**Tracked inspection robot with a lit pan-tilt camera**

**Who and why**
- Surveyors, pest controllers and building services crews need to see into ducts, large pipes and crawl spaces without sending a person.
- We are a specialist maker selling through dealers. Dealers do simple repairs, so common hand tools and standard fasteners must do.
- Volume: 100 a year.

**Getting in**
- Passes an opening 280 mm wide and 200 mm high; no longer than 400 mm.
- Clears debris 20 mm high between its tracks.
- At most 3 kg without payload.

**Driving**
- Carries 3.6 kg of added equipment on top, and still turns on the spot on concrete.
- At least 0.35 m/s on a level floor.
- Works 2 hours at an average of 15 W, with no mains on site.

**Seeing**
- Looks all round with no dead sector, and from 5° below level to 60° above.
- Full-HD recording on a removable card; live picture at the console.
- Switching on and taking out the card need no tools.

**Connection**
- Console cable: 30 m of Ethernet cable, 24 AWG, about 40 g/m, dragged behind. Its plug is an 8-way M12, A-coded (IEC 61076-2-101).
- Cable pull must not reach the plug.

**Abuse and environment**
- 50 N sideways knock on the camera head.
- 200 N from a hand leaning centrally on the camera's mount.
- Set down hard, any way up: 10 g.
- Damp, gritty floors; no submersion.

**Money**
- Dealer's selling price about €3,500, so build cost under €1,200.
- Tooling under €5,000 in total.

## Design

**What the floor asks of the motors**

The hardest duty is turning on the spot with the payload. I allow 2.7 kg for the robot, so 6.3 kg or 62 N stands on the tracks. Without road wheels most of that load sits under the axles, 109 mm from the middle. At a sideways friction of 0.6 the scrub moment is 0.6 × 62 × 0.109 = 4.05 N m. Tracks 190.5 mm apart then pull 21 N each. At a pitch radius of 48.5 mm that is 1.0 N m a side. Dragging the cable is minor: 1.2 kg at 0.4 friction is about 5 N.

**Power on board, signals down the cable**

Feeding the robot through the cable would save a battery. One 24 AWG pair, 30 m out and back, has about 5 ohm. The average 15 W at 11.1 V is 1.35 A, which would lose nearly 7 V. So the robot carries a lithium polymer pack of 11.1 V and 3.3 Ah. That is 36.6 Wh against the 30 Wh needed. The cable keeps one pair for commands, one for video and one for ground.

**Two motors set the width of the tray**

Each side gets a 32 mm planetary gearmotor, 71:1, rated 1.0 N m. With 0.017 N m/A and 70% through the gears, an amp gives about 0.84 N m. A 5 A stall would reach 4.2 N m, and the gears stand 3. The driver therefore holds each motor to 2 A, about 1.5 N m after the motor's own losses.

The motors lie end to end across the rear, 68.4 mm each. A tray 157 mm wide leaves 15.6 mm between them, just enough for the 14 mm power switch. A tray that stayed between the tracks would have to be under 139.5 mm wide, and its 134.9 mm inside would not even take the two motors. So the tray reaches 8.75 mm into each track loop. The price is service: the deck lifts only once the tracks are off.

**Folded sheet for the body**

A moulded tub would use up the tooling money alone. The tray is laser-cut 5052 aluminium, 2.28 mm thick, with four walls bent up and the corners welded. The deck is a flat 2.66 mm sheet that rests on the walls and on four turned posts. Clinched standoffs, studs and nuts give threads in thin sheet. The tray's floor stands 26 mm above the ground, and screw heads take 1.65 mm of that.

**Tracks without springs or road wheels**

The track is the one piece that earns a mould. A natural rubber loop with 29 holes at 25.4 mm pitch runs on 12-tooth wheels. The belt is 3 mm thick with 4 mm chevron lugs. Wheels are routed from 6.35 mm HDPE sheet, which needs no tool and sheds dirt.

Sprung road wheels would spread the load and ease turning, but add many parts to a 6 kg machine. I leave them out and pay in motor torque. The drive wheel hangs on the gearbox's own bearing, its middle 19 mm from the motor face. The idler turns on a bronze sleeve over a fixed 1/4-20 bolt. That bolt clamps in a slot with about 5.7 mm of adjustment each way. The axles stand 2.4 mm further apart than the moulded loop, for an estimated 6 N of tension.

**The camera goes on the nose**

A camera in the middle of the deck would take the payload's place. The deck's front edge would also hide the first 105 mm or so of floor. On a rounded nose ahead of the tray, the head looks past the structure. The cost is an overhang: the pan axis lies 12.5 mm ahead of the front wall.

**A hand must not lean on a servo**

Mounting the head straight on a servo's spline is cheapest, but 200 N would go into the servo's small output bearing. Instead a 30-tooth gear on a hollow spindle runs in a 17 × 26 × 5 mm ball bearing, and a 20-tooth pinion drives it. The 380° of pan takes 570° of a two-turn servo's 720°. Gear and spindle are one piece of 6061. A turned carrier and a laser-cut stainless retainer hold the bearing on four standoffs. Dowels locate the carrier in the deck, so nobody sets the mesh.

The servo gives 0.3 N m rated at the pan axis. With the head level, a sideways knock on the middle of the housing passes only about 2 mm from that axis, which is 0.1 N m. On the tip of a lamp, 20 mm ahead, it is 1.0 N m, just over the servo's 0.95 N m peak, so the head may turn. With the head tilted right back, the housing's middle lies 36 mm behind the axis; the same knock is then 1.8 N m and turns the head. The tilting head is about 0.05 kg at 40 mm, or 0.02 N m, against 0.12 N m rated from a mini servo.

Drum, yoke, tilt bracket and camera housing are printed in ASA, which suits their shapes at 100 a year. The drum's halves overlap behind a 0.8 mm gap to hinder grit.

**Wires that never twist**

A 12.5 mm capsule slip ring sits in the spindle, with eight ways and one coaxial way for the camera's video. The tilting head has a short loom tied to a 45° ramp on the yoke, with 88 mm free. I estimate that it stays about 5 mm clear of tracks and covers, and this needs a trial fit. The legs of the guard hoop stand 66 mm from the pan axis, some 3 mm nearer than the tracks, so the trial must show that the loom passes them too.

The recorder sits in the tray's front corner, and its card comes out through a plugged 22 mm hole. Two printed covers on the deck hold the cable socket and the capped charging socket. A tie saddle behind them takes the cable's pull. The battery feeds a 10 A fuse, then the switch, then the driver.

**Building and opening it**

The tray gets its clinched standoffs and studs first, then motors, switch and wheels, then battery, boards and posts. The deck is built up separately with the whole camera unit, the skid and the hoop. Its leads have service loops, so it lifts 90 mm before they are unplugged. The tracks go on last, hooked over the idler and rolled onto the drive wheel. Track tension is set with tracks and deck off, because one axle nut is inside the tray.

**Check against the brief**

- **Opening 280 × 200 mm:** met, 241.5 mm wide and 188 mm high at the guard hoop.
- **Length 400 mm:** met, 347 mm, or about 355 mm with the head turned round and tilted right back.
- **Debris 20 mm:** met, 22 mm under the nose skid and 24.3 mm under the screw heads.
- **Mass 3 kg:** met on estimate as drawn. I aimed at 2.3 kg; the pieces add up to about 2.7 kg, the figure used for the motors above. What is still to be drawn has the other 0.3 kg and must be weighed.
- **Payload and turning:** to be tested. At 0.6 friction a turn takes 1.0 N m a side before the track's own losses, which is the full rating. Beyond that there is only the 1.5 N m peak. Rubber on dry concrete can reach 0.8, which takes 1.4 N m. If the motors stall or overheat, stronger ones are needed. Four closed M3 clinch nuts in the deck, 120 × 70 mm apart, hold the added equipment. Without them it would have to be strapped on or the deck drilled, right above the lithium pack. The equipment needs feet about 25 mm high, to clear the cable and its plug. If it is wider than the 139 mm between the tracks, they must be about 35 mm high, because the tracks run 29 mm above the deck.
- **Speed 0.35 m/s:** met by calculation at 11.1 V; to be tested on a nearly empty pack. At 11.1 V and 0.3 A a motor, (11.1 − 0.7) / (0.017 × 71) × 0.0485 = 0.42 m/s. At 9.9 V it is 0.37 m/s, and payload and cable together could use up that margin. A lower gear ratio would then be needed, with more motor torque.
- **Two hours at 15 W:** met with a new pack, 2.4 h; missed once it has lost more than 18% of its capacity. The manual must call for a new pack by then.
- **View:** met without payload, ±190° of pan and −10° to +70° of tilt. Each 8 mm leg of the guard hoop hides about 8°, but the lens sits some 15 mm ahead of the pan axis. Panning 40° to either side moves it 10 mm across, and it sees past the leg. Tilting does the same for the hoop's bar, which lies 45° up from a level head and 25° up from one tilted back 40°. Added equipment on the deck hides part of the view to the rear. Can the buyer keep it below the camera's line of sight?
- **Recording and live picture:** met by the chosen units; the picture over 30 m is to be tested.
- **No tools for daily use:** met. Switch, charging socket and card are all reached from outside.
- **Dealers' repairs:** met. Hex keys, a cross-head screwdriver and spanners fit the screws and nuts, though inch and metric sizes are mixed.
- **Cable plug and pull:** plug met by the M12 socket; pull to be tested. The saddle needs a cable tie, which the user fits.
- **50 N knock:** not met on the tip of a lamp, nor with the head turned aside or tilted back more than about 30°, otherwise to be tested. The left cheek of the bracket sees about 50 × 15 / 36 = 21 MPa. The bearing takes 50 N × 64 mm = 3.2 N m of tipping. A knock from front or back would overload the tilt servo: 50 N × 42 mm = 2.1 N m against 0.38 N m. Each servo needs a slipping clutch set between its rated and peak torque, and the tilt firm end stops. The potentiometers sit before the clutches and miss a slip, so the user must be able to set straight ahead and level anew by the picture.
- **200 N on the mount:** to be tested. The deck sees 100 × 27.2 / 51.7 = 53 MPa beside the servo window, which is safe against a yield point of about 193 MPa. The 0.91 mm retainer averages about 90 MPa, with higher peaks near its standoffs, still to be worked out against the 205 MPa or so at which 304 yields. The same load on the drum's front rim would bring the deck to about 175 MPa, close to its yield point. Without payload, even a central push tips the robot onto its nose: it acts 32 mm ahead of the front axles, and its 6.5 N m stands against 26.5 N × 109 mm = 2.9 N m. With the payload, 6.7 N m only just holds. So a folded skid hangs under the nose's front edge, 72 mm ahead of those axles and 22 mm above the floor. It touches only after a lean of about 21°. The push then acts 48 mm ahead of the axles and the skid 53 mm, so the robot can rest on it, with about 130 N on the skid. That is close, and the catch has to be tried. The price is that a sill higher than 22 mm stops the robot at the skid.
- **10 g:** not met askew between hoop and nose, nor upside down with the hoop striking first; otherwise to be tested. The battery brackets hold easily: 12 N on each gives at most 12 × 68 / 4 / 6.2 = 33 MPa. The unsprung wheels load the gearbox bearings directly, with about 155 N each under payload, which the gearbox maker has to confirm. Upside down, a bare camera head would take up to 265 N, five times the knock, or about 620 N with the payload. A hoop of 8 mm aluminium rod on the deck takes that landing instead, 16 mm above the head at its highest. Spread along the 120 mm between the legs, 620 N bends the bar to 620 × 120 / 8 / 50 = 186 MPa at most, and 6061-T6 yields at about 240. The legs are no stronger: upside down the robot rests on the hoop and the rear of its tracks, leaning about 20°. With half the load on the hoop, the legs see 310 × sin 20° × 96 / 2 / 26.5 = 192 MPa at the M8 thread above the deck. If the hoop strikes first and takes all 620 N, that doubles to 384 MPa and they bend. A 10 mm rod with M10 threads would see about 190 MPa. Tipped forward between hoop and nose, the robot still lands on its head. How to guard that side without blocking the view ahead has to be worked out.
- **Damp and grit:** to be tested. The gearbox shafts have no extra seal, and the ends of the idler slots stay open; both need seals.
- **Cost and tooling:** not costed. Bent sheet, routed wheels, printed parts, hobby servos and a single mould serve it, but only quotes can show €1,200 and €5,000 are kept, and I need them before release.

I still have to draw the clutches, the tilt stops, a guard for the front of the head, the thicker hoop and the seals; the model that follows has none of them. I hold back its release for all five.

design.py (build123d, millimetres) builds the pieces and their assembly, and ends with product, the parts list, where each made piece names the folder of its shop programs. Its other words: bodies: what moves as one, the first standing still; joins: how the copies of a body hold; joints: a tree, each at 0 in the pose drawn; couples: gears, screws, belts and cables; rolls: how it runs on the floor; cables: drawn only; order: each copy with the way it comes from, and how far; show: about six seconds of the product at work; along: threaded on before the wire is fixed; in_place: wound, tied or threaded where it sits; carries: the load of its use; yearly: how many are made in a year; spec: the ratings, loads, sizes and flows of such a product; drives: what moves each axis; tools: tool points with their payload; tolerances: datums, sizes and fits that matter, by piece. Part 1 of 3:

FILE: design.py
"""Tracked inspection crawler with a lit pan-tilt camera. The nose points to -y, +x is the robot's left."""

import math

from build123d import *


# Track and wheels
PITCH = 25.4
TEETH = 12
TRACK_HOLES = 29
TRACK_W, BELT_T, TRACK_HOLE_D = 51, 3, 12
TRACK_X = 95.25
LUG_H, LUG_EDGE_H, LUG_RAMP, LUG_W, LUG_DRAFT = 4, 0.5, 4.5, 4.5, 10
LUG_NOSE, LUG_SWEEP, LUG_AHEAD = 21, 14.5, 14.5  # flat nose, how far the wings sweep back, nose ahead of its hole
ROOT_R, TIP_R, TOOTH_BASE, TOOTH_TIP = 47.5, 54, 7, 1
TOOTH_ROOT_R = 1.7  # the router's radius at the foot of each tooth
WHEEL_T = 6.35
PITCH_R = TEETH * PITCH / (2 * math.pi)
TRACK_SPAN = (TRACK_HOLES - TEETH) * PITCH / 2  # between the centres of the loop as moulded, in rubber of 75 Shore A
TRACK_STRETCH = 2.4  # the axles stand so much further apart, for 6 N of tension; the loop is drawn unstretched
AXLE_Y, AXLE_Z = (TRACK_SPAN + TRACK_STRETCH) / 2, ROOT_R + BELT_T + LUG_H
IDLER_TURN = 81  # a tooth, up from straight ahead
DRIVE_TURN = IDLER_TURN - 1.5 * 360 / TEETH
WHEEL_PCD, WHEEL_HOLE_D, WHEEL_BORE = 16.7, 3, 9.45
NO4, NO4_PITCH, NO4_L, NO4_HEAD = 2.85, 0.635, 12.7, 5.7  # 4-40 UNC x 1/2
NO4_NUT_AF, NO4_NUT_T = 4.76, 1.6
NUT_SEAT_AF, NUT_SEAT_DEPTH = 4.72, 1.8  # hexagons, a push fit for the nuts
NUT_RELIEF_D, NUT_RELIEF_AT = 1.6, 2  # the router bit runs into each corner
IDLER_HUB_D = 32
HUB_D, HUB_T, HUB_PILOT_D, HUB_PILOT_L, SET_SCREW = 22, 8, 9.4, 2.5, 4
SLEEVE_D, SLEEVE_BORE, SLEEVE_L, SLEEVE_FLANGE_D, SLEEVE_FLANGE_T = 9.55, 6.4, 19.05, 12.7, 1.6  # 1/4 x 3/8 x 3/4
AXLE_D, AXLE_PITCH, AXLE_L, AXLE_THREAD, AXLE_AF, AXLE_HEAD = 6.35, 1.27, 44.45, 19.05, 11.1, 4  # 1/4-20 UNC x 1 3/4, ASME B18.2.1
FLANGE_NUT_D, FLANGE_NUT_H = 15, 5.55
THRUST_D, THRUST_T, END_PLAY = 12.7, 3.175, 0.2  # the outer flange nut sets the play
SPACER_BORE, SPACER_L = 9.6, SLEEVE_L - SLEEVE_FLANGE_T - 2 * WHEEL_T  # keeps the idler against the sleeve's flange

# Gearmotor, 32 mm planetary, 71:1
GEARBOX_D, GEARBOX_L, CAN_D, CAN_L = 32, 33.4, 31.8, 35
MOTOR_PILOT_D, MOTOR_PILOT_L, MOTOR_PCD = 16, 2, 26
SHAFT_D, SHAFT_FLAT, SHAFT_L = 6, 2.5, 22
MOTOR_TAB_L, MOTOR_TAB_GAP, MOTOR_TAB_IN = 2.8, 7, 2.5  # on the side of the end cap, so that the switch fits between the motors

# Tray and deck
SHEET = 2.66
TRAY_T, BEND_R = 2.28, 3.2
TRAY_W, TRAY_L, TRAY_Z, DECK_Z = 157, 258, 26, 80
TRAY_H = DECK_Z - SHEET - TRAY_Z
FLOOR_Z, RIM_Z = TRAY_Z + TRAY_T, DECK_Z - SHEET
SEAM_GAP = 0.3  # the four corners and their reliefs are TIG welded shut; drawn without the bead
M3_CLEAR, M3_SINK_D, INSERT_D, INSERT_L, CLINCH_D = 3.4, 6.8, 4, 4, 4.2
SLOT_W, SLOT_L = 6.6, 18  # track tension
SWITCH_HOLE_D = 12.7
GROMMET_HOLE_D, GROMMET_BORE, GROMMET_D, GROMMET_LIP = 9.5, 6.4, 14, 1.8
SNAP_HOLE_D, SNAP_BUSH_BORE, SNAP_BUSH_D = 15.9, 12.7, 18.3  # the deck's leads pass with their plugs on
CARD_HOLE_D, CARD_PLUG_D, CARD_PLUG_T, CARD_PLUG_BORE = 22, 26, 2.5, 18.5  # a finger reaches the memory card through the front wall
SERVO_LEAD_X, SERVO_LEAD_Z, LEAD_SLIT = 26, RIM_Z - 7.5, 3  # hole in the front wall, slit to the rim so that the lead lifts out with its plug on
POST_D, POST_THREAD = 8, 8
POST_L = RIM_Z - FLOOR_Z
POSTS = [(i * 63, j * 79) for i in (-1, 1) for j in (-1, 1)]
DECK_CORNER_R, NOSE_R, NOSE_BLEND_R = 3, 42, 8
DECK_EDGE = 0.3  # chamfer all round the rim, above and below
SADDLE_Y, SADDLE = 58, (14, 9.5, 6)
SADDLE_FLOOR, SADDLE_SLOT = 2.4, (5, 1.8)  # the tie passes over a countersunk screw
PAYLOAD_SPACING, PAYLOAD_NUT_H, PAYLOAD_NUT_THREAD = (120, 70), 9.6, 7  # closed nuts, so that no screw reaches the battery

# Guard hoop over the head, and skid under the nose
HOOP_D, HOOP_PITCH, HOOP_THREAD, HOOP_HOLE_D = 8, 1.25, 25, 8.4  # M8
HOOP_X, HOOP_Y, HOOP_Z, HOOP_BEND_R, HOOP_FOOT = 60, -105, 184, 28, RIM_Z - 10  # the bar clears the head at every tilt
HOOP_NUT_AF, HOOP_NUT_D, HOOP_NUT_H = 13, 17.9, 8
SKID_Z, SKID_W, SKID_FRONT, SKID_TOE, SKID_BACK = 22, 24, 40, 30.5, 18  # the last three ahead of the pan axis; the tray's sheet
SKID_STUDS = [(-8, -24), (8, -24)]  # behind the toe, where a socket reaches the nuts

# Wedge covers over the tether and charging sockets
COVER_X, COVER_Y = 39.5, -41
COVER_W, COVER_L, COVER_H, COVER_TOP_L, COVER_NOSE_H = 32, 50, 22.5, 26, 9
COVER_WALL, COVER_BACK = 2.4, 3
COVER_SCREW_X, COVER_SCREW_Y, COVER_SCREW_SEAT = 13, -18.5, 20.4
SOCKET_D, SOCKET_Z, SOCKET_L, SOCKET_COLLAR_D, SOCKET_COLLAR_L, SOCKET_NUT_AF = 16, 10.3, 20, 19, 10, 19  # M16 x 1.5; the roof keeps the nut from turning
CHARGE_COLLAR_L, CHARGE_NOSE_D, CHARGE_NOSE_L = 2, 15, 6
COVER_LEAD_Y = COVER_Y - 31  # hole in the deck

# Inside the tray
BATTERY, PAD_T, PAD_SQUEEZE = (136, 44, 21), 3, 0.8
BATTERY_Z = FLOOR_Z + PAD_T - PAD_SQUEEZE
CELL_Z = BATTERY_Z + BATTERY[2] / 2
BATTERY_PLUG_X, CHARGE_PLUG_X, BATTERY_PLUG_L = 22, 55, 6
END_PAD, SIDE_PAD = (36, 14, 10), (16, 14, PAD_T)  # squeezed against the pack by the tray's walls and the brackets' legs
BRACKET_T, BRACKET_R, BRACKET_W, BRACKET_L, BRACKET_STUD_Y, BRACKET_X = 1.52, 1.6, 16, 82, 34, 40
BRACKET_SPAN, BRACKET_H = (size + 2 * (PAD_T - PAD_SQUEEZE) for size in BATTERY[1:])
STANDOFF_L, PCB_T = 8, 1.6
PCB_Z = TRAY_Z + STANDOFF_L
BOARD, BOARD_AT, BOARD_HOLES, BOARD_HOLE_D, BOARD_CORNER_R = (84, 72), (-16, -81), (75, 63), 3.2, 2
PLUGS = {"power": (-25, 29), "driver": (-9, 29), "tether": (24, 29), "tilt": (13, -29), "head": (0, -13), "pan": (26, -29), "recorder": (32, -13)}
DRIVER, DRIVER_AT, DRIVER_HOLES, TERMINAL_PITCH = (45, 44), (-34, 66), (38, 37), 5
FUSES, FUSE_EARS, FUSE_EAR_T, FUSE_BLOCK_H = [(30, 64), (50, -56)], 34, 2, 14  # main and charge
RECORDER, RECORDER_HOLES, RECORDER_AT, RECORDER_STANDOFF_L = 36, (30.5, 30.5), (44.5, -101), 20
RECORDER_TONGUE, RECORDER_PLUG, RECORDER_COAX, RECORDER_PLUG_H = (15, 25.5), (-5, 10), (6, 10), 6  # the tongue carries the card holder up to the front wall
CARD, CARD_OUT = (11, 15, 0.8), 2.4  # microSD
CARD_Z = TRAY_Z + RECORDER_STANDOFF_L + PCB_T + CARD[2]

# Servos: length, width, shaft from the near end, case below the tabs, tab thickness, case top, boss top, spline top,
# length over the tabs, hole spacing along and across, hole size. Standard size for pan, mini size for tilt.
PAN_SERVO = dict(l=40, w=20, near=10, below=26.5, tab=2.5, top=8.7, boss=11.3, spline=15.2, span=54, along=48, across=10, hole=4.2)
TILT_SERVO = dict(l=32.4, w=16.8, near=8.4, below=22, tab=2.2, top=6.5, boss=9, spline=12.5, span=43.4, along=38.4, across=8.4, hole=2.6)
SPLINE_D, SPLINE_TEETH, SERVO_LEAD_L = 5.9, 25, 1
SERVO_LID, SERVO_SEAM, SERVO_SCREW_IN = 4, 0.4, 2.4

# Pan drum
PAN_Y, PAN_TURN = -141.5, -15
DRUM_R, DRUM_H, DRUM_SPLIT, DRUM_GAP = 39, 25.5, 12.4, 0.8
DRUM_WALL, DRUM_FLOOR, LIP_H, LIP_T, LIP_GAP = 2.4, 2, 2.6, 1.8, 0.9
MODULE, GEAR_TEETH, PINION_TEETH, BACKLASH, GEAR_T = 0.8, 30, 20, 0.08, 4.8
GEAR_CENTRES = MODULE * (GEAR_TEETH + PINION_TEETH) / 2
DRUM_STANDOFF_L, DRUM_STANDOFFS = 16, [(i * 15, j * 17) for i in (-1, 1) for j in (-1, 1)]  # carry the bearing
DOWEL_D, DOWEL_L, DOWELS, DOWEL_SLOT = 3, 22, [(22, 0), (0, -22)], (4.4, 3.2)  # in the deck the first sets the mesh and the second has a slot
DOWEL_PRESS_D, DOWEL_SLIP_D = 2.98, 3.03
GEAR_Z, RETAINER_Z = 7.6, DRUM_STANDOFF_L - SHEET  # above the deck
BEARING_BORE, BEARING_D, BEARING_T = 17, 26, 5  # 6803
RETAINER_T, RETAINER_BORE, CARRIER_D, CARRIER_T, CARRIER_SINK = 0.91, 23.5, 54, 5.8, (6.2, 2.4)
BEARING_Z = RETAINER_Z + RETAINER_T
SPINDLE_SHOULDER_D, SPINDLE_SEAT_L, SPINDLE_FLAT, SPINDLE_FLAT_L = 19.6, 4.8, 7.3, 6.4
SPINDLE_D, SPINDLE_PITCH, SPINDLE_THREAD = 16, 0.75, 3.6  # M16 x 0.75
TABLE_D, TABLE_T, TABLE_HUB_H, TABLE_PLAY, TABLE_NUT_T = 61, 2.5, 1.15, 0.05, 2.4  # the turntable stands on the bearing's inner ring
TABLE_Z = BEARING_Z + BEARING_T + TABLE_HUB_H
SPINDLE_L = TABLE_Z + TABLE_T + TABLE_NUT_T - GEAR_Z
CAP_T, CAP_BORE, STANDOFF_CLEAR = DRUM_H - TABLE_Z - TABLE_T, 23, 4.4
SLIP_D, SLIP_L, SLIP_Z, SLIP_AF = 12.5, 19.3, 11, 11  # the slip ring's housing turns with the spindle; the yoke drives it by two flats
SLIP_SHAFT_D, SLIP_SHAFT_L, SLIP_SHAFT_AF = 5, 2.7, 4.4  # its shaft stands still in the fork of the lead guard
SPINDLE_BORE, SPINDLE_LEDGE_D = SLIP_D + 0.1, 11.4
GUARD_Z, GUARD_T, GUARD_W, FORK_D, FORK_H = 5.6, 1.4, 12, 10.4, 3.6  # roofs the leads under the gear
GUARD_SCREWS, GUARD_BOSS_D, TAPPING_PILOT_D = [(-8.5, 14), (8.5, 14), (0, -16.5)], 6, 1.7
HARNESS_Y = 24  # hole in the deck, behind the pan axis
PAN_SERVO_X = -GEAR_CENTRES - PAN_SERVO["near"] + PAN_SERVO["l"] / 2
PAN_SERVO_HOLES = [(PAN_SERVO_X + i * PAN_SERVO["along"] / 2, j * PAN_SERVO["across"] / 2) for i in (-1, 1) for j in (-1, 1)]
PAN_SERVO_WINDOW = (PAN_SERVO["l"] + 0.2, PAN_SERVO["w"] + 0.4)  # its ends locate the servo
PINION_SOCKET, PINION_WEB, PINION_L, PINION_HUB_L = 3.6, 1, 6.3, 1

# Yoke and tilt head; the yoke's origin lies on the drum's top, under the tilt axis
TILT_AHEAD, TILT_H = 4, 13.5
YOKE_T, YOKE_FRONT, YOKE_BACK, YOKE_LEFT, YOKE_RIGHT, YOKE_WALL = 3, -19, 30, 12, -21, 4.5
YOKE_POST_X0, YOKE_POST_X1, YOKE_STEP_H = -2, 6, 8
YOKE_SCREWS = [(-6, -14), (-12.5, 19.5), (11, 26.5)]
TABLE_STANDOFFS = [(x, y - TILT_AHEAD) for x, y in YOKE_SCREWS]  # locate cap and yoke, and take the screws' preload
YOKE_SIDE_HOLE, YOKE_SIDE_HOLE_D = (22.5, TILT_H), 2.5
HEAD_PLUG, HEAD_PLUG_X, PLUG_RIB, COAX_X = (8.5, 12, 4.8), -4.5, 1.5, 2.2
TILT_PLUG, TILT_PLUG_AT, LEAD_BAY_Y = (5.5, 11, 4.8), (-12, 0.5), (10, 15.5)  # under the servo
LOOM_D, LOOM_AT, LOOM_RISE = 5.5, (-14, 37, 6.7), 45  # tied down rising to the right, so that its slack stays clear of tracks and covers
ANCHOR_W, ANCHOR_L, ANCHOR_SEAT = 7, 8.8, 1.4  # the loom's axis lies so far above the anchor's ramp
TIE_W, TIE_T, TIE_HEAD, TIE_PLAY = 2.5, 1, (3.6, 4.5, 4.5), 0.6
CHEEK_R, CHEEK_T, CHEEK_SPAN, BRIDGE_Z, BRIDGE_T = 12, 3, 43, 27.5, 3
HORN_D, HORN_T, HORN_HUB_D, HORN_PCD, HORN_SOCKET, HORN_WEB = 25, 2.5, 9, 16, 3.1, 1
BUSH_D, BUSH_BORE, BUSH_L, PIVOT_BORE = 5.95, 4.2, 3.9, 6
HOUSING_W, HOUSING_T, HOUSING_H, HOUSING_R, HOUSING_Y, HOUSING_FACE = 47, 12, 22, 7.5, 2, 2.4
HOUSING_SCREW_X = 17.5
HOUSING_SIDE_HOLE, HOUSING_SIDE_HOLE_D = (-1.5, 5), 2
LENS_Z, LENS_THREAD, LENS_L, CAMERA_W, CAMERA_L = 13.2, 12, 11.5, 14, 11  # M12 x 0.5 lens mount
LAMP_X, LAMP_Z, LAMP_D, LAMP_L, LAMP_THREAD, LAMP_STEM = 16, 14.5, 13, 12, 10, 17  # M10 x 1
LED_X, LED_Z, LED_SEAT = 13, 5.4, 1

LOW = (Align.CENTER, Align.CENTER, Align.MIN)
HIGH = (Align.CENTER, Align.CENTER, Align.MAX)


def polar(r, angle):
    return r * math.cos(math.radians(angle)), r * math.sin(math.radians(angle))


def grid(spacing, at=(0, 0)):
    return [(at[0] + i * spacing[0] / 2, at[1] + j * spacing[1] / 2) for i in (-1, 1) for j in (-1, 1)]


WHEEL_HOLES = [polar(WHEEL_PCD / 2, 90 * k) for k in range(4)]
MOTOR_HOLES = [polar(MOTOR_PCD / 2, 45 + 90 * k) for k in range(4)]
STANDOFFS = grid(BOARD_HOLES, BOARD_AT) + grid(DRIVER_HOLES, DRIVER_AT)
BRACKET_STUDS = grid((2 * BRACKET_X, 2 * BRACKET_STUD_Y))
FUSE_STUDS = [(x + i * FUSE_EARS / 2, y) for x, y in FUSES for i in (-1, 1)]
RECORDER_STANDOFFS = grid(RECORDER_HOLES, RECORDER_AT)
SNAP_BUSHES = [(0, PAN_Y + HARNESS_Y), (COVER_X, COVER_LEAD_Y), (-COVER_X, COVER_LEAD_Y)]
COVER_SCREWS = [(i * COVER_X + j * COVER_SCREW_X, COVER_Y + COVER_SCREW_Y) for i in (-1, 1) for j in (-1, 1)]
PAYLOAD_NUTS = grid(PAYLOAD_SPACING)
HORN_HOLES = [polar(HORN_PCD / 2, 90 * k) for k in range(4)]
TILT_SERVO_Y = TILT_SERVO["l"] / 2 - TILT_SERVO["near"]
TILT_SERVO_HOLES = grid((TILT_SERVO["along"], TILT_SERVO["across"]), (TILT_SERVO_Y, TILT_H))
LOOM_TIE = Plane(LOOM_AT, x_dir=(0, 1, 0), z_dir=Vector(-1, 0, 0).rotate(Axis.Y, LOOM_RISE))  # Z up along the loom, Y into the anchor


# ---------------------------------------------------------------- chassis

def channel(plane, width, height):
    """Section of the tray's floor with two opposite walls."""
    with BuildSketch(plane) as section:
        Rectangle(width, height, align=(Align.CENTER, Align.MIN))
        fillet(section.vertices().group_by(Axis.Y)[0], BEND_R + TRAY_T)
        with Locations((0, TRAY_T + height)):
            RectangleRounded(width - 2 * TRAY_T, 2 * height, BEND_R, mode=Mode.SUBTRACT)
    return section.sketch


def make_tray():
    bend = BEND_R + TRAY_T
    axle = AXLE_Z - TRAY_Z
    with BuildPart() as tray:
        extrude(channel(Plane.XZ, TRAY_W, TRAY_H), TRAY_L / 2 - bend, both=True)
        extrude(channel(Plane.YZ, TRAY_L, TRAY_H), TRAY_W / 2 - bend, both=True)
        with Locations(*[(i * (TRAY_W - TRAY_T) / 2, 0, bend) for i in (-1, 1)]):
            Box(TRAY_T, TRAY_L - 2 * TRAY_T - SEAM_GAP, TRAY_H - bend, align=LOW)
        with Locations(*[(0, j * (TRAY_L - TRAY_T) / 2, bend) for j in (-1, 1)]):
            Box(TRAY_W - 2 * TRAY_T - SEAM_GAP, TRAY_T, TRAY_H - bend, align=LOW)
        with BuildSketch(Plane.YZ):
            with Locations((AXLE_Y, axle)):
                Circle(MOTOR_PILOT_D / 2 + 0.2)
                with Locations(*MOTOR_HOLES):
                    Circle(M3_CLEAR / 2)
            with Locations((-AXLE_Y, axle)):
                SlotOverall(SLOT_L, SLOT_W)
        extrude(amount=TRAY_W, both=True, mode=Mode.SUBTRACT)
        with BuildSketch(Plane.XZ), Locations((0, axle)):
            Circle(SWITCH_HOLE_D / 2)
        extrude(amount=-TRAY_L, mode=Mode.SUBTRACT)
        with BuildSketch(Plane.XZ):
            with Locations((SERVO_LEAD_X, SERVO_LEAD_Z - TRAY_Z)):
                Circle(GROMMET_HOLE_D / 2)
                Rectangle(LEAD_SLIT, TRAY_H, align=(Align.CENTER, Align.MIN))
            with Locations((RECORDER_AT[0], CARD_Z - TRAY_Z)):
                Circle(CARD_HOLE_D / 2)
        extrude(amount=TRAY_L, mode=Mode.SUBTRACT)
        with BuildSketch():
            with Locations(*POSTS):
                Circle(M3_CLEAR / 2)
            with Locations(*STANDOFFS, *RECORDER_STANDOFFS):
                Circle(CLINCH_D / 2)
            with Locations(*BRACKET_STUDS, *FUSE_STUDS):
                Circle(1.5)
        extrude(amount=TRAY_T, mode=Mode.SUBTRACT)
    return tray.part


def deck_outline():
    with BuildSketch() as outline:
        RectangleRounded(TRAY_W, TRAY_L, DECK_CORNER_R)
        with Locations((0, PAN_Y)):
            Circle(NOSE_R)
            Rectangle(2 * NOSE_R, NOSE_R, align=(Align.CENTER, Align.MIN))
        fillet([v for v in outline.vertices() if abs(abs(v.X) - NOSE_R) < 0.01 and abs(v.Y + TRAY_L / 2) < 0.01], NOSE_BLEND_R)
        with Locations((0, PAN_Y)):
            with Locations((PAN_SERVO_X, 0)):
                Rectangle(*PAN_SERVO_WINDOW, mode=Mode.SUBTRACT)
            with Locations(*PAN_SERVO_HOLES):
                Circle(M3_CLEAR / 2, mode=Mode.SUBTRACT)
            with Locations(*DRUM_STANDOFFS):
                Circle(CLINCH_D / 2, mode=Mode.SUBTRACT)
            with Locations(DOWELS[1]):
                SlotOverall(*DOWEL_SLOT, rotation=45, mode=Mode.SUBTRACT)
            with Locations(*SKID_STUDS):
                Circle(1.5, mode=Mode.SUBTRACT)
        with Locations(*SNAP_BUSHES):
            Circle(SNAP_HOLE_D / 2, mode=Mode.SUBTRACT)
        with Locations((-HOOP_X, HOOP_Y), (HOOP_X, HOOP_Y)):
            Circle(HOOP_HOLE_D / 2, mode=Mode.SUBTRACT)
        with Locations(*COVER_SCREWS, (0, SADDLE_Y), *PAYLOAD_NUTS):
            Circle(CLINCH_D / 2, mode=Mode.SUBTRACT)
    return outline.sketch


def make_deck():
    with BuildPart() as deck:
        extrude(deck_outline(), SHEET)
        chamfer([e for face in deck.faces().filter_by(Plane.XY) for e in face.outer_wire().edges()], DECK_EDGE)
        with Locations(*[(x, y, SHEET) for x, y in POSTS]):
            CounterSinkHole(M3_CLEAR / 2, M3_SINK_D / 2, counter_sink_angle=90)
        with Locations((DOWELS[0][0], PAN_Y + DOWELS[0][1])):
            Hole(DOWEL_SLIP_D / 2)
    return deck.part


def make_deck_post():
    with BuildPart() as post:
        Cylinder(POST_D / 2, POST_L, align=LOW)
        chamfer(post.edges().filter_by(GeomType.CIRCLE), 0.4)
        for face in (Plane.XY.offset(POST_L), Plane.YX):
            with Locations(face):
                Cylinder(1.5, POST_THREAD, align=HIGH, mode=Mode.SUBTRACT)
                Cylinder(1.25, POST_THREAD + 2, align=HIGH, mode=Mode.SUBTRACT)
    return post.part


def bracket_section():
    """A hat section: two feet, two legs and the back that lies on the battery."""
    foot, leg, back = BRACKET_T / 2, (BRACKET_SPAN + BRACKET_T) / 2, BRACKET_H + BRACKET_T / 2
    with BuildSketch(Plane.YZ) as section:
        with BuildLine():
            FilletPolyline((-BRACKET_L / 2, foot), (-leg, foot), (-leg, back), (leg, back), (leg, foot), (BRACKET_L / 2, foot), radius=BRACKET_R + BRACKET_T / 2)
        trace(line_width=BRACKET_T)
    return section.sketch


def make_battery_bracket():
    with BuildPart() as bracket:
        extrude(bracket_section(), BRACKET_W / 2, both=True)
        with Locations((0, -BRACKET_STUD_Y), (0, BRACKET_STUD_Y)):
            Hole(2)
    return bracket.part


def make_battery_pad():
    with BuildPart() as pad:
        with BuildSketch():
            RectangleRounded(*BATTERY[:2], 3)
        extrude(amount=PAD_T)
    return pad.part


def make_end_pad():
    with BuildPart() as pad:
        with BuildSketch():
            RectangleRounded(*END_PAD[:2], 3)
        extrude(amount=END_PAD[2])
    return pad.part


def make_side_pad():
    with BuildPart() as pad:
        with BuildSketch():
            RectangleRounded(*SIDE_PAD[:2], 3)
        extrude(amount=SIDE_PAD[2])
    return pad.part


def make_control_board():
    with BuildPart() as board:
        with BuildSketch():
            RectangleRounded(*BOARD, BOARD_CORNER_R)
            with Locations(*grid(BOARD_HOLES)):
                Circle(BOARD_HOLE_D / 2, mode=Mode.SUBTRACT)
        extrude(amount=PCB_T)
    return board.part


def make_guard_hoop():
    """z = 0 is the lower end of the legs."""
    bar = HOOP_Z - HOOP_FOOT
    rise = bar - HOOP_BEND_R
    with BuildPart() as hoop:
        with Locations((-HOOP_X, 0), (HOOP_X, 0)):
            Cylinder(HOOP_D / 2, rise, align=LOW)
        chamfer(hoop.edges().group_by(Axis.Z)[0], 0.8)
        for i in (-1, 1):
            with BuildSketch(Plane.XY.offset(rise)), Locations((i * HOOP_X, 0)):
                Circle(HOOP_D / 2)
            revolve(axis=Axis((i * (HOOP_X - HOOP_BEND_R), 0, rise), (0, -i, 0)), revolution_arc=90)
        with BuildSketch(Plane.YZ), Locations((0, bar)):
            Circle(HOOP_D / 2)
        extrude(amount=HOOP_X - HOOP_BEND_R, both=True)
    return hoop.part


def make_nose_skid():
    """z = 0 lies against the deck, and the pan axis passes through the origin."""
    half = TRAY_T / 2
    front, sole = half - SKID_FRONT, SKID_Z - RIM_Z + half
    with BuildPart() as skid:
        with BuildSketch(Plane.YZ):
            with BuildLine():
                FilletPolyline((-SKID_BACK, -half), (front, -half), (front, sole), (-SKID_TOE, sole), radius=BEND_R + half)
            trace(line_width=TRAY_T)
        extrude(amount=SKID_W / 2, both=True)
        with Locations(*SKID_STUDS, DOWELS[1]):  # the carrier's dowel ends here
            Hole(M3_CLEAR / 2)
    return skid.part


def make_wedge_cover():
    slope = (COVER_H - COVER_NOSE_H) / (COVER_L - COVER_TOP_L)
    wide, narrow = COVER_W / 2 - COVER_WALL, COVER_SCREW_X - 3.6
    roof, knee = COVER_H - COVER_WALL, -COVER_TOP_L + 0.6
    with BuildPart(mode=Mode.PRIVATE) as room:  # pointed at the front, so that it prints without support
        with BuildSketch():
            side = [(wide, -COVER_BACK), (wide, -10), (narrow, -10 - wide + narrow), (narrow, COVER_WALL + narrow - COVER_L)]
            Polygon(*side, (0, COVER_WALL - COVER_L), *[(-x, y) for x, y in reversed(side)], align=None)
        extrude(amount=COVER_H, both=True)
        with BuildSketch(Plane.YZ):
            Polygon((0, 0), (0, roof), (knee, roof), (-COVER_L, roof - slope * (COVER_L + knee)), (-COVER_L, 0), align=None)
        extrude(amount=COVER_W, both=True, mode=Mode.INTERSECT)
    with BuildPart() as cover:
        with BuildSketch(Plane.YZ) as profile:
            Polygon((0, 0), (0, COVER_H), (-COVER_TOP_L, COVER_H), (-COVER_L, COVER_NOSE_H), (-COVER_L, 0), align=None)
            fillet(profile.vertices().group_by(Axis.Y)[-1].sort_by(Axis.X)[0], 6)
        extrude(amount=COVER_W / 2, both=True)
        add(room.part, mode=Mode.SUBTRACT)
        with BuildSketch(Plane.XZ), Locations((0, SOCKET_Z)):
            Circle(SOCKET_D / 2 + 0.2)
        extrude(amount=COVER_BACK, mode=Mode.SUBTRACT)
        with Locations((-COVER_SCREW_X, COVER_SCREW_Y), (COVER_SCREW_X, COVER_SCREW_Y)):
            Hole(M3_CLEAR / 2)
        with BuildSketch(Plane.XY.offset(COVER_SCREW_SEAT)):
            with Locations((-COVER_SCREW_X - 3, COVER_SCREW_Y), (COVER_SCREW_X + 3, COVER_SCREW_Y)):
                SlotCenterToCenter(6, 6.2)
        extrude(amount=COVER_H, mode=Mode.SUBTRACT)
    return cover.part


# ---------------------------------------------------------------- running gear

def track_place(s):
    """On the belt's outer face, s along the pitch line from the top of the idler: X across, Y against the run, Z outward."""
    half, s = math.pi * PITCH_R, s % (TRACK_HOLES * PITCH)
    if s < half:
        y, turn = -TRACK_SPAN / 2, s / PITCH_R
    elif s < half + TRACK_SPAN:
        y, turn = s - half - TRACK_SPAN / 2, math.pi
    elif s < 2 * half + TRACK_SPAN:
        y, turn = TRACK_SPAN / 2, (s - TRACK_SPAN) / PITCH_R
    else:
        y, turn = TRACK_SPAN / 2 - (s - 2 * half - TRACK_SPAN), 0
    return Pos(0, y, 0) * Rot(math.degrees(turn), 0, 0) * Pos(0, 0, ROOT_R + BELT_T)


HOLE_STATIONS = [PITCH_R * math.radians(90 - IDLER_TURN) + k * PITCH for k in range(TRACK_HOLES)]


def make_track():
    outer, sunk = ROOT_R + BELT_T, 2
    with BuildPart(mode=Mode.PRIVATE) as lug:
        with BuildSketch(Plane.XY.offset(-sunk)):
            rake = LUG_SWEEP / (TRACK_W - LUG_NOSE) * 2
            nose, end = LUG_NOSE / 2, TRACK_W / 2 + 3
            with BuildLine():
                wings = [(-end, (end - nose) * rake), (-nose, 0), (nose, 0), (end, (end - nose) * rake)]
                Polyline(*[(x, y - LUG_SWEEP / 2) for x, y in wings])
                offset(amount=LUG_W / 2 + sunk * math.tan(math.radians(LUG_DRAFT)), kind=Kind.INTERSECTION)
            make_face()
        extrude(amount=sunk + LUG_H + 0.5, taper=LUG_DRAFT, dir=(0, 0, 1))
    with BuildPart(mode=Mode.PRIVATE) as crown:  # the lugs ramp down at the edges
        with BuildSketch(Plane.YZ):
            SlotCenterToCenter(TRACK_SPAN, 2 * (outer + LUG_H))
        extrude(amount=TRACK_W / 2, both=True)
        for end in (0, -1):
            rim = crown.faces().sort_by(Axis.X)[end]
            chamfer(rim.edges(), LUG_H - LUG_EDGE_H, LUG_RAMP, reference=rim)
    with BuildPart() as track:
        with BuildSketch(Plane.YZ):
            SlotCenterToCenter(TRACK_SPAN, 2 * outer)
        extrude(amount=TRACK_W / 2 + 1, both=True)
        with Locations(*[track_place(s + LUG_AHEAD - LUG_SWEEP / 2) for s in HOLE_STATIONS]):
            add(lug.part)
        add(crown.part, mode=Mode.INTERSECT)
        with BuildSketch(Plane.YZ):
            SlotCenterToCenter(TRACK_SPAN, 2 * ROOT_R)
        extrude(amount=TRACK_W, both=True, mode=Mode.SUBTRACT)
        with Locations(*[track_place(s) for s in HOLE_STATIONS]):
            Cylinder(TRACK_HOLE_D / 2, 4 * BELT_T, mode=Mode.SUBTRACT)
    return track.part


def sprocket_outline():
    foot = math.sqrt(ROOT_R**2 - TOOTH_BASE**2 / 4)
    with BuildSketch() as outline:
        Circle(ROOT_R)
        with PolarLocations(0, TEETH):
            Polygon((foot, -TOOTH_BASE / 2), (TIP_R, -TOOTH_TIP / 2), (TIP_R, TOOTH_TIP / 2), (foot, TOOTH_BASE / 2), align=None)
        fillet([v for v in outline.vertices() if math.hypot(v.X, v.Y) < ROOT_R + 0.1], TOOTH_ROOT_R)
    return outline.sketch


def make_drive_sprocket():
    with BuildPart() as wheel:
        extrude(sprocket_outline(), WHEEL_T)
        with Locations(Plane.YX):
            CounterSinkHole(WHEEL_BORE / 2, WHEEL_BORE / 2 + 0.3, counter_sink_angle=90)
        with Locations(*WHEEL_HOLES):
            Hole(WHEEL_HOLE_D / 2)
    return wheel.part


def make_idler_sprocket():
    with BuildPart() as wheel:
        extrude(sprocket_outline(), WHEEL_T)
        Hole(WHEEL_BORE / 2)
        with Locations(Plane.YX), Locations(*WHEEL_HOLES):
            CounterSinkHole(WHEEL_HOLE_D / 2, NO4_HEAD / 2, counter_sink_angle=90)
    return wheel.part


def make_idler_hub():
    with BuildPart() as hub:
        Cylinder(IDLER_HUB_D / 2, WHEEL_T, align=LOW)
        with Locations((0, 0, WHEEL_T)):
            CounterSinkHole(WHEEL_BORE / 2, WHEEL_BORE / 2 + 0.3, counter_sink_angle=90)
        with Locations(*WHEEL_HOLES):
            Hole(WHEEL_HOLE_D / 2)
        with BuildSketch(Plane.XY.offset(WHEEL_T)), PolarLocations(WHEEL_PCD / 2, len(WHEEL_HOLES)):  # nut seats, a flat toward the bore
            RegularPolygon(NUT_SEAT_AF / 2, 6, major_radius=False, rotation=30)
            with PolarLocations(NUT_RELIEF_AT, 6, 30):
                Circle(NUT_RELIEF_D / 2)
        extrude(amount=-NUT_SEAT_DEPTH, mode=Mode.SUBTRACT)
    return hub.part


def make_drive_hub():
    """z = 0 is the face that carries the sprocket."""
    with BuildPart() as hub:
        Cylinder(HUB_D / 2, HUB_T, align=HIGH)
        Cylinder(HUB_PILOT_D / 2, HUB_PILOT_L, align=LOW)
        chamfer(hub.edges().filter_by(GeomType.CIRCLE).filter_by(lambda e: e.radius > HUB_D / 2 - 1 or e.center().Z > 1), 0.3)
        with Locations(Plane.YX.offset(HUB_T)):
            CounterSinkHole(SHAFT_D / 2, SHAFT_D / 2 + 0.3, counter_sink_angle=90)
        with Locations(*WHEEL_HOLES):
            Hole(NO4 / 2)
        with BuildSketch(Plane((0, 0, -HUB_T / 2), z_dir=(1, 1, 0))):
            Circle(SET_SCREW / 2)
        extrude(amount=HUB_D, mode=Mode.SUBTRACT)
    return hub.part


# ---------------------------------------------------------------- pan drum

def gear_outline(teeth):
    """Involute teeth, 20 degrees; one tooth lies on +X."""
    pitch, pressure = MODULE * teeth / 2, math.radians(20)
    base, root, tip = pitch * math.cos(pressure), pitch - 1.25 * MODULE, pitch + MODULE

    def flank(r):
        roll = math.acos(min(base / r, 1))
        return math.degrees((math.pi * MODULE / 2 - BACKLASH) / (2 * pitch) + math.tan(pressure) - pressure - math.tan(roll) + roll)

    start = max(base, root + 0.1)
    radii = (start, (start + tip) / 2, tip)
    with BuildSketch() as outline:
        with BuildLine():
            for k in range(teeth):
                a, step = 360 * k / teeth, 360 / teeth
                for way in (-1, 1):
                    Line(polar(root, a + way * flank(start)), polar(start, a + way * flank(start)))
                    ThreePointArc(*[polar(r, a + way * flank(r)) for r in radii])
                ThreePointArc(polar(tip, a - flank(tip)), polar(tip, a), polar(tip, a + flank(tip)))
                ThreePointArc(polar(root, a + flank(start)), polar(root, a + step / 2), polar(root, a + step - flank(start)))
        make_face()
    return outline.sketch


def make_pan_gear():
    """Gear and hollow spindle in one"""
    shoulder = BEARING_Z - GEAR_Z
    with BuildPart() as gear:
        extrude(gear_outline(GEAR_TEETH), GEAR_T)
        Cylinder(SPINDLE_SHOULDER_D / 2, shoulder, align=LOW)
        Cylinder(BEARING_BORE / 2, shoulder + SPINDLE_SEAT_L, align=LOW)  # k6 seat of the 6803
        chamfer(gear.edges().group_by(Axis.Z)[-1], 0.3)
        Cylinder(SPINDLE_D / 2, SPINDLE_L, align=LOW)
        chamfer(gear.edges().group_by(Axis.Z)[-1], 0.3)
        with Locations(Plane.YX):
            CounterSinkHole(SPINDLE_LEDGE_D / 2, SPINDLE_LEDGE_D / 2 + 0.3, counter_sink_angle=90)
        with Locations((0, 0, SPINDLE_L)):
            CounterSinkHole(SPINDLE_BORE / 2, SPINDLE_BORE / 2 + 0.3, GEAR_Z + SPINDLE_L - SLIP_Z, counter_sink_angle=90)
        with Locations((SPINDLE_FLAT, 0, SPINDLE_L)):  # drives the turntable
            Box(SPINDLE_D, SPINDLE_D, SPINDLE_FLAT_L, align=(Align.MIN, Align.CENTER, Align.MAX), mode=Mode.SUBTRACT)
    return gear.part


def table_hole():
    """The spindle's section at its flat."""
    with BuildSketch() as hole:
        Circle(SPINDLE_D / 2 + TABLE_PLAY)
        with Locations((SPINDLE_FLAT + TABLE_PLAY, 0)):
            Rectangle(SPINDLE_D, SPINDLE_D, align=(Align.MIN, Align.CENTER), mode=Mode.SUBTRACT)
        fillet(hole.vertices().group_by(Axis.X)[-1], 1.7)
    return hole.sketch


def make_turntable():
    """z = 0 is the underside of the plate"""
    with BuildPart() as table:
        Cylinder(TABLE_D / 2, TABLE_T, align=LOW)
        chamfer(table.edges().filter_by(GeomType.CIRCLE), 0.3)
        Cone(SPINDLE_SHOULDER_D / 2, SPINDLE_SHOULDER_D / 2 + TABLE_HUB_H, TABLE_HUB_H, align=HIGH)
        extrude(table_hole(), TABLE_T, both=True, mode=Mode.SUBTRACT)
        with Locations(*TABLE_STANDOFFS):
            Hole(CLINCH_D / 2)
    return table.part


def make_bearing_carrier():
    with BuildPart() as carrier:
        Cylinder(CARRIER_D / 2, CARRIER_T, align=LOW)
        Cylinder(BEARING_D / 2, BEARING_T, align=LOW, mode=Mode.SUBTRACT)  # seat of the 6803
        chamfer(carrier.edges().filter_by(GeomType.CIRCLE).filter_by(lambda e: e.radius > BEARING_D / 2 + 1 or e.center().Z < 1), 0.4)
        Hole(RETAINER_BORE / 2)
        with Locations((0, 0, CARRIER_T)):
            with Locations(*DRUM_STANDOFFS):
                CounterBoreHole(M3_CLEAR / 2, CARRIER_SINK[0] / 2, CARRIER_SINK[1])
            with Locations(*DOWELS):
                CounterSinkHole(DOWEL_PRESS_D / 2, DOWEL_D / 2 + 0.3, counter_sink_angle=90)
    return carrier.part


def make_bearing_retainer():
    with BuildPart() as plate:
        with BuildSketch():
            Circle(CARRIER_D / 2 - 0.1)
            Circle(RETAINER_BORE / 2, mode=Mode.SUBTRACT)
            with Locations(*DRUM_STANDOFFS, *DOWELS):
                Circle(M3_CLEAR / 2, mode=Mode.SUBTRACT)
        extrude(amount=RETAINER_T)
    return plate.part


def make_lead_guard():
    """A roof over the slip ring's leads, with the fork that holds its shaft"""
    (left, rear), (right, _), (_, front) = GUARD_SCREWS
    with BuildPart() as guard:
        with BuildSketch() as plate:
            with Locations((0, rear)):
                SlotCenterToCenter(right - left, GUARD_BOSS_D)
                Rectangle(GUARD_W, rear - front + GUARD_BOSS_D / 2, align=(Align.CENTER, Align.MAX))
            chamfer(plate.vertices().group_by(Axis.Y)[0], 3)
            with Locations(*GUARD_SCREWS):
                Circle(1.3, mode=Mode.SUBTRACT)
        extrude(amount=GUARD_T)
        Cylinder(FORK_D / 2, GUARD_T + FORK_H, align=LOW)
        chamfer(guard.edges().group_by(Axis.Z)[-1], 0.4)
        with Locations((-SLIP_SHAFT_D / 2 - 0.2, 0)):  # open at the side, where the leads are laid in
            Box(GUARD_W, SLIP_SHAFT_AF + 0.3, GUARD_T + FORK_H, align=(Align.MIN, Align.CENTER, Align.MIN), mode=Mode.SUBTRACT)
        chamfer(guard.edges().group_by(Axis.Z)[-1].filter_by(Axis.X), 0.4)
    return guard.part


def make_drum_base():
    lip = DRUM_R - DRUM_WALL - LIP_GAP
    with BuildPart() as base:
        Cylinder(DRUM_R, DRUM_SPLIT, align=LOW)
        Cylinder(lip, DRUM_SPLIT + LIP_H, align=LOW)  # stands up inside the cap, against grit
        with Locations((0, 0, DRUM_FLOOR)):
            Cylinder(lip - LIP_T, DRUM_H, align=LOW, mode=Mode.SUBTRACT)
        with Locations(*PAN_SERVO_HOLES):
            Cylinder(4, INSERT_L + 2, align=LOW)
        with Locations(*GUARD_SCREWS):
            Cylinder(GUARD_BOSS_D / 2, GUARD_Z, align=LOW)
            Hole(TAPPING_PILOT_D / 2)
        with BuildSketch():
            with Locations((PAN_SERVO_X, 0)):
                Rectangle(PAN_SERVO["l"] + 0.8, PAN_SERVO["w"] + 0.8)
            with Locations((0, HARNESS_Y)):
                Circle(SNAP_BUSH_D / 2 + 0.25)
            with Locations(*DRUM_STANDOFFS):
                Circle(STANDOFF_CLEAR / 2 + 0.1)
            with Locations(*PAN_SERVO_HOLES):
                Circle(INSERT_D / 2)
        extrude(amount=INSERT_L + 2, mode=Mode.SUBTRACT)
        with Locations(*[(x, y, DRUM_FLOOR) for x, y in DOWELS]):  # funnels lead the dowels into the deck
            CounterSinkHole(DOWEL_D / 2 + 0.3, DOWEL_D / 2 + 1.5, counter_sink_angle=90)
    return base.part


def make_drum_cap():
    """z = 0 is the top."""
    with BuildPart() as cap:
        Cylinder(DRUM_R, DRUM_H - DRUM_SPLIT - DRUM_GAP, align=HIGH)
        chamfer(cap.edges().group_by(Axis.Z)[-1], 0.5)
        with Locations((0, 0, -CAP_T)):
            Cylinder(DRUM_R - DRUM_WALL, DRUM_H, align=HIGH, mode=Mode.SUBTRACT)
        Hole(CAP_BORE / 2)
        with Locations(Plane.YX.offset(CAP_T).location), Locations(*[(y, x) for x, y in TABLE_STANDOFFS]):
            CounterSinkHole(STANDOFF_CLEAR / 2, STANDOFF_CLEAR / 2 + 0.4, counter_sink_angle=90)
    return cap.part


# ---------------------------------------------------------------- tilt head

def make_yoke():
    servo = TILT_SERVO
    top, front, back = TILT_H + servo["w"] / 2, -servo["near"] - 0.3, servo["l"] - servo["near"] + 0.3
    tab_front, tab_back = TILT_SERVO_Y - servo["span"] / 2, TILT_SERVO_Y + servo["span"] / 2
    with BuildPart() as yoke:
        with BuildSketch() as base:
            with Locations((YOKE_RIGHT, YOKE_FRONT)):
                Rectangle(YOKE_LEFT - YOKE_RIGHT, YOKE_BACK - YOKE_FRONT, align=Align.MIN)
            chamfer(base.vertices().group_by(Axis.Y)[0].sort_by(Axis.X)[0], 6)
            with Locations(YOKE_SCREWS[2]):
                Circle(STANDOFF_CLEAR / 2 + 2)
        extrude(amount=YOKE_T)
        with BuildSketch(Plane.YZ.offset(YOKE_RIGHT)):  # side wall; its back slopes to clear the bracket at 70 degrees
            Polygon((front, 0), (YOKE_BACK, 0), (YOKE_BACK, YOKE_STEP_H), (back + 1, top), (front + 6, top), (front, top - 6), align=None)
            with Locations(YOKE_SIDE_HOLE):
                Circle(YOKE_SIDE_HOLE_D / 2, mode=Mode.SUBTRACT)
        extrude(amount=YOKE_WALL)
        with BuildSketch(Plane.YZ.offset(YOKE_POST_X0)):  # posts for the servo's tabs
            Polygon((tab_front - 1, 0), (front, 0), (front, top), (tab_front - 1, top), align=None)
            Polygon((back, 0), (tab_back, 0), (tab_back, top - 2), (tab_back - 2, top), (back, top), align=None)
        extrude(amount=YOKE_POST_X1 - YOKE_POST_X0)
        with Locations((YOKE_RIGHT, back)):
            Box(YOKE_POST_X1 - YOKE_RIGHT, YOKE_BACK - back, YOKE_STEP_H, align=Align.MIN)
        with BuildSketch():  # slot on the slip ring's flats, and bays for its leads
            bay, right = LEAD_BAY_Y[0], HEAD_PLUG_X - HEAD_PLUG[0] / 2 + 0.4
            with Locations((0, TILT_AHEAD - SLIP_D / 2 - 0.3)):
                Rectangle(SLIP_AF + 0.4, back - TILT_AHEAD + SLIP_D / 2 + 0.3, align=(Align.CENTER, Align.MIN))
            with Locations((right, bay)):
                Rectangle(-right, back - bay, align=Align.MIN)
            with Locations((TILT_PLUG_AT[0] - TILT_PLUG[0] / 2 - 0.2, bay)):
                Rectangle(-TILT_PLUG_AT[0], LEAD_BAY_Y[1] - bay, align=Align.MIN)
            with Locations(TILT_PLUG_AT):
                Rectangle(TILT_PLUG[0] + 0.4, 2 * (bay - TILT_PLUG_AT[1]))
                Rectangle(TILT_PLUG[0] + 2 * PLUG_RIB + 0.4, PLUG_RIB + 0.4)
            with Locations(*YOKE_SCREWS):
                Circle(STANDOFF_CLEAR / 2)
        extrude(amount=YOKE_T, mode=Mode.SUBTRACT)
        with Locations((HEAD_PLUG_X, (back + YOKE_BACK) / 2)):  # traps the head connector by its rib
            Box(HEAD_PLUG[0] + 0.4, HEAD_PLUG[1] + 0.6, HEAD_PLUG[2] + 0.2, align=LOW, mode=Mode.SUBTRACT)
            Box(HEAD_PLUG[0] + 2 * PLUG_RIB + 0.4, PLUG_RIB + 0.4, HEAD_PLUG[2] + 0.2, align=LOW, mode=Mode.SUBTRACT)
        with Locations((COAX_X, (back + YOKE_BACK) / 2)):  # the camera's coax passes beside it
            Box(2, HEAD_PLUG[1], 2, align=LOW, mode=Mode.SUBTRACT)
        with BuildSketch(Plane.YZ.offset(YOKE_POST_X0)), Locations(*TILT_SERVO_HOLES):
            Circle(0.85)
        extrude(amount=YOKE_POST_X1 - YOKE_POST_X0, mode=Mode.SUBTRACT)
        with BuildSketch(Plane.YZ.offset(YOKE_POST_X0)):  # lets the servo's lead pass as it slides in
            Polygon((front, TILT_H - 2.3), (front - SERVO_LEAD_L, TILT_H - 2.3), (front - SERVO_LEAD_L, TILT_H + 2.3), (front, TILT_H + 3.3), align=None)
        extrude(amount=YOKE_POST_X1 - YOKE_POST_X0, dir=(1, 0, 0), mode=Mode.SUBTRACT)
        with BuildSketch(Plane.YZ.offset(YOKE_RIGHT)), Locations((0, TILT_H)):
            Circle(2.5)
        extrude(amount=YOKE_WALL, mode=Mode.SUBTRACT)
        behind = LOOM_AT[1] - YOKE_BACK
        with Locations((YOKE_RIGHT, YOKE_BACK)):  # the loom's anchor: a grooved ramp, with a way under it for the tie
            Box(ANCHOR_L, behind + ANCHOR_W / 2, YOKE_STEP_H, align=Align.MIN)
        with BuildSketch(LOOM_TIE):
            Circle(LOOM_D / 2 + 0.05)
            with Locations((0, ANCHOR_SEAT)):
                Rectangle(2 * behind, YOKE_STEP_H, align=(Align.CENTER, Align.MAX))
        extrude(amount=ANCHOR_L, both=True, mode=Mode.SUBTRACT)
        with BuildSketch(LOOM_TIE), Locations((0, ANCHOR_SEAT)):
            Circle(ANCHOR_W / 2 + TIE_T + TIE_PLAY)
            Circle(ANCHOR_W / 2, mode=Mode.SUBTRACT)
        extrude(amount=(TIE_W + TIE_PLAY) / 2, both=True, mode=Mode.SUBTRACT)
    return yoke.part


def make_tilt_bracket():
    """The origin lies on the tilt axis."""
    with BuildPart() as bracket:
        with BuildSketch(Plane.YZ):
            Circle(CHEEK_R)
            Rectangle(2 * CHEEK_R, BRIDGE_Z + BRIDGE_T, align=(Align.CENTER, Align.MIN))
        extrude(amount=CHEEK_SPAN / 2 + CHEEK_T, both=True)
        chamfer(bracket.edges().filter_by(Axis.Y).group_by(Axis.Z)[-1], 0.6)
        Box(CHEEK_SPAN, 4 * CHEEK_R, 2 * BRIDGE_Z, mode=Mode.SUBTRACT)
        with Locations((YOKE_POST_X0 - 0.8, -1, BRIDGE_Z)):  # the servo's rear tab passes here at full tilt
            Box(14, 2 * CHEEK_R, BRIDGE_T, align=Align.MIN, mode=Mode.SUBTRACT)
        with BuildSketch(Plane.YZ):
            Circle(3.3)
            with Locations(*HORN_HOLES):
                Circle(1.45)
        extrude(amount=CHEEK_SPAN, mode=Mode.SUBTRACT)
        with BuildSketch(Plane.YZ):
            Circle(PIVOT_BORE / 2)
        extrude(amount=-CHEEK_SPAN, mode=Mode.SUBTRACT)
        with Locations(*[Pos(i * HOUSING_SCREW_X, HOUSING_Y, BRIDGE_Z) * Rot(180, 0, 0) for i in (-1, 1)]):
            CounterSinkHole(M3_CLEAR / 2, M3_SINK_D / 2, BRIDGE_T, counter_sink_angle=90)
    return bracket.part


def make_camera_housing():
    face = Plane.XZ.offset(HOUSING_T / 2)
    with BuildPart() as housing:
        with BuildSketch(face) as outline:
            Rectangle(HOUSING_W, HOUSING_H, align=(Align.CENTER, Align.MIN))
            fillet(outline.vertices().group_by(Axis.Y)[-1], HOUSING_R)
        extrude(amount=-HOUSING_T)
        chamfer(housing.faces().sort_by(Axis.Y)[0].edges(), 0.4)
        with Locations(face):
            with Locations((0, LENS_Z)):
                Hole(LENS_THREAD / 2 + 0.15)
            with Locations((-LAMP_X, LAMP_Z), (LAMP_X, LAMP_Z)):
                Hole(LAMP_THREAD / 2 + 0.15)
            with Locations((LED_X, LED_Z)):
                Cylinder(3, LED_SEAT, align=HIGH, mode=Mode.SUBTRACT)
                with Locations((0, 0, -LED_SEAT)):  # coned, so that it prints without support
                    CounterSinkHole(1.7, 3, counter_sink_angle=80)
        with BuildSketch(face.offset(-HOUSING_FACE)), Locations((0, LENS_Z)):
            Rectangle(CAMERA_W + 0.3, CAMERA_W + 0.3)
        extrude(amount=-HOUSING_T, mode=Mode.SUBTRACT)
        with Locations((-HOUSING_SCREW_X, 0), (HOUSING_SCREW_X, 0)):
            Cylinder(INSERT_D / 2, INSERT_L + 2, align=LOW, mode=Mode.SUBTRACT)
        with Locations(*[Plane((i * HOUSING_W / 2, *HOUSING_SIDE_HOLE), z_dir=(i, 0, 0)) for i in (-1, 1)]):
            Hole(HOUSING_SIDE_HOLE_D / 2, 2)
    return housing.part


def make_pivot_bush():
    with BuildPart() as bush:
        Cylinder(BUSH_D / 2, BUSH_L, align=LOW)
        chamfer(bush.edges().group_by(Axis.Z)[0], 0.3)
        Hole(BUSH_BORE / 2)
    return bush.part


# ---------------------------------------------------------------- bought units

def make_gearmotor():
    """z = 0 is the mounting face."""
    with BuildPart() as motor:
        Cylinder(GEARBOX_D / 2, GEARBOX_L, align=HIGH)
        Cylinder(CAN_D / 2, GEARBOX_L + CAN_L, align=HIGH)
        chamfer(motor.edges().group_by(Axis.Z)[0] + motor.edges().group_by(Axis.Z)[-1], 0.6)
        Cylinder(MOTOR_PILOT_D / 2, MOTOR_PILOT_L, align=LOW)
        with Locations((CAN_D / 2, 0, MOTOR_TAB_IN - GEARBOX_L - CAN_L)), GridLocations(0, MOTOR_TAB_GAP, 1, 2):
            Box(2 * MOTOR_TAB_L, 2.8, 0.6)
        with Locations((0, 0, MOTOR_PILOT_L)):
            Cylinder(SHAFT_D / 2 + 0.01, MOTOR_PILOT_L + 12, align=HIGH, mode=Mode.SUBTRACT)
        with Locations(*MOTOR_HOLES):
            Cylinder(1.5, 7, align=HIGH, mode=Mode.SUBTRACT)
    return motor.part


def make_motor_shaft():
    with BuildPart() as shaft:
        with Locations((0, 0, -12)):
            Cylinder(SHAFT_D / 2 - 0.01, SHAFT_L + 12, align=LOW)
        chamfer(shaft.edges().group_by(Axis.Z)[-1], 0.3)
        with Locations((SHAFT_FLAT, 0, 6)):
            Box(SHAFT_D, SHAFT_D, SHAFT_L, align=(Align.MIN, Align.CENTER, Align.MIN), mode=Mode.SUBTRACT)
    return shaft.part


def spline_outline():
    with BuildSketch() as outline:
        Polygon(*[polar(SPLINE_D / 2 - 0.25 * (k % 2), 180 * k / SPLINE_TEETH) for k in range(2 * SPLINE_TEETH)], align=None)
    return outline.sketch

def make_servo(s, lead_end):
    """z = 0 is the underside of the tabs; the case runs along +X from the shaft."""
    middle = s["l"] / 2 - s["near"]
    with BuildPart() as servo:
        with BuildSketch(Plane.XY.offset(-s["below"])), Locations((middle, 0)):
            RectangleRounded(s["l"], s["w"], 1)
        extrude(amount=s["below"] + s["top"])
        chamfer(servo.edges().group_by(Axis.Z)[0], 0.6)
        for z in (SERVO_LID - s["below"], -SERVO_LID):  # seams of the three-part case
            with BuildSketch(Plane.XY.offset(z)), Locations((middle, 0)):
                Rectangle(s["l"] + 1, s["w"] + 1)
                RectangleRounded(s["l"] - 2 * SERVO_SEAM, s["w"] - 2 * SERVO_SEAM, 1 - SERVO_SEAM, mode=Mode.SUBTRACT)
            extrude(amount=SERVO_SEAM, mode=Mode.SUBTRACT)
        with BuildSketch(Plane.XY.offset(-s["below"])), Locations(*grid((s["l"] - 2 * SERVO_SCREW_IN, s["w"] - 2 * SERVO_SCREW_IN), (middle, 0))):  # heads of the case screws
            Circle(1.6)
            Circle(1.3, mode=Mode.SUBTRACT)
            Rectangle(1.8, 0.4)
            Rectangle(0.4, 1.8)
        extrude(amount=0.6, mode=Mode.SUBTRACT)
        with BuildSketch() as tabs:
            with Locations((middle, 0)):
                Rectangle(s["span"], s["w"] - 0.4)
            chamfer(tabs.vertices(), 2)
            with Locations(*grid((s["along"], s["across"]), (middle, 0))):
                Circle(s["hole"] / 2, mode=Mode.SUBTRACT)
        extrude(amount=s["tab"])
        with BuildSketch(Plane.XY.offset(s["top"])), Locations((s["w"] / 4 - 1, 0)):
            SlotCenterToCenter(s["w"] / 2 - 2, s["w"] - 3)
        extrude(amount=1.5)
        Cylinder(5.5, s["boss"], align=LOW)
        with Locations((middle + lead_end * s["l"] / 2, 0, 4.5 - s["below"])):
            Box(2 * SERVO_LEAD_L, 4, 4)
        with Locations((0, 0, s["boss"])):
            Cylinder(3.02, 10, align=HIGH, mode=Mode.SUBTRACT)
    return servo.part


def make_servo_shaft(s):
    with BuildPart() as shaft:
        with Locations((0, 0, s["boss"])):
            Cylinder(3, 10, align=HIGH)
        extrude(Pos(0, 0, s["boss"]) * spline_outline(), s["spline"] - s["boss"], dir=(0, 0, 1))
        with Locations((0, 0, s["spline"])):
            Cylinder(1.5, 7, align=HIGH, mode=Mode.SUBTRACT)
    return shaft.part


def make_pinion():
    with BuildPart() as pinion:
        Cylinder(4.5, PINION_HUB_L, align=LOW)
        extrude(Pos(0, 0, PINION_HUB_L) * gear_outline(PINION_TEETH), PINION_L - PINION_HUB_L, dir=(0, 0, 1))
        extrude(spline_outline(), PINION_SOCKET, dir=(0, 0, 1), mode=Mode.SUBTRACT)
        with Locations((0, 0, PINION_L)):
            CounterBoreHole(1.6, 3.1, PINION_L - PINION_SOCKET - PINION_WEB)
    return pinion.part


def make_horn():
    """z = 0 is the face against the cheek."""
    length = CHEEK_SPAN / 2 - YOKE_POST_X1 - TILT_SERVO["spline"] + HORN_SOCKET
    with BuildPart() as horn:
        Cylinder(HORN_D / 2, HORN_T, align=HIGH)
        chamfer(horn.edges().group_by(Axis.Z)[0], 0.5)
        Cylinder(HORN_HUB_D / 2, length, align=HIGH)
        extrude(Pos(0, 0, -length) * spline_outline(), HORN_SOCKET, dir=(0, 0, 1), mode=Mode.SUBTRACT)
        CounterBoreHole(1.6, 3.1, length - HORN_SOCKET - HORN_WEB)
        with Locations(*HORN_HOLES):
            Hole(1.25)
    return horn.part


def make_camera():
    """z = 0 is the front of the lens mount, and it looks along +z."""
    with BuildPart() as camera:
        with BuildSketch():
            RectangleRounded(CAMERA_W, CAMERA_W, 1)
        extrude(amount=-CAMERA_L)
        with Locations((0, 0, -CAMERA_L)):
            Box(9, 6, 2, align=HIGH)
        Cylinder(LENS_THREAD / 2, 6, align=HIGH, mode=Mode.SUBTRACT)
    return camera.part


def make_lens():
    with BuildPart() as lens:
        Cylinder(LENS_THREAD / 2, HOUSING_FACE + 4, align=HIGH)
        Cylinder(8, 2.5, align=LOW)
        Cylinder(LENS_THREAD / 2, LENS_L, align=LOW)
        with Locations((0, 0, LENS_L)):
            Cylinder(7, 4, align=HIGH)
            chamfer(lens.edges().group_by(Axis.Z)[-1], 0.5)
            Cylinder(5.3, 1, align=HIGH, mode=Mode.SUBTRACT)
        with BuildSketch(Plane.XZ):
            with BuildLine():
                Polyline((0, LENS_L), (0, LENS_L - 1), (4.5, LENS_L - 1))
                TangentArc((0, LENS_L), (4.5, LENS_L - 1), tangent=(1, 0))
            make_face()
        revolve(axis=Axis.Z)
    return lens.part


def make_lamp():
    with BuildPart() as lamp:
        Cylinder(LAMP_D / 2, LAMP_L, align=LOW)
        fillet(lamp.edges().group_by(Axis.Z)[-1], LAMP_D / 2 - 1)
        Cylinder(LAMP_THREAD / 2, LAMP_STEM, align=HIGH)
    return lamp.part


def make_led():
    with BuildPart() as led:
        Cylinder(2.5, 8.6, align=LOW)
        fillet(led.edges().group_by(Axis.Z)[-1], 2.4)
        Cylinder(2.9, 1, align=LOW)
        with Locations((-1.27, 0), (1.27, 0)):
            Box(0.5, 0.5, 4, align=HIGH)
    return led.part
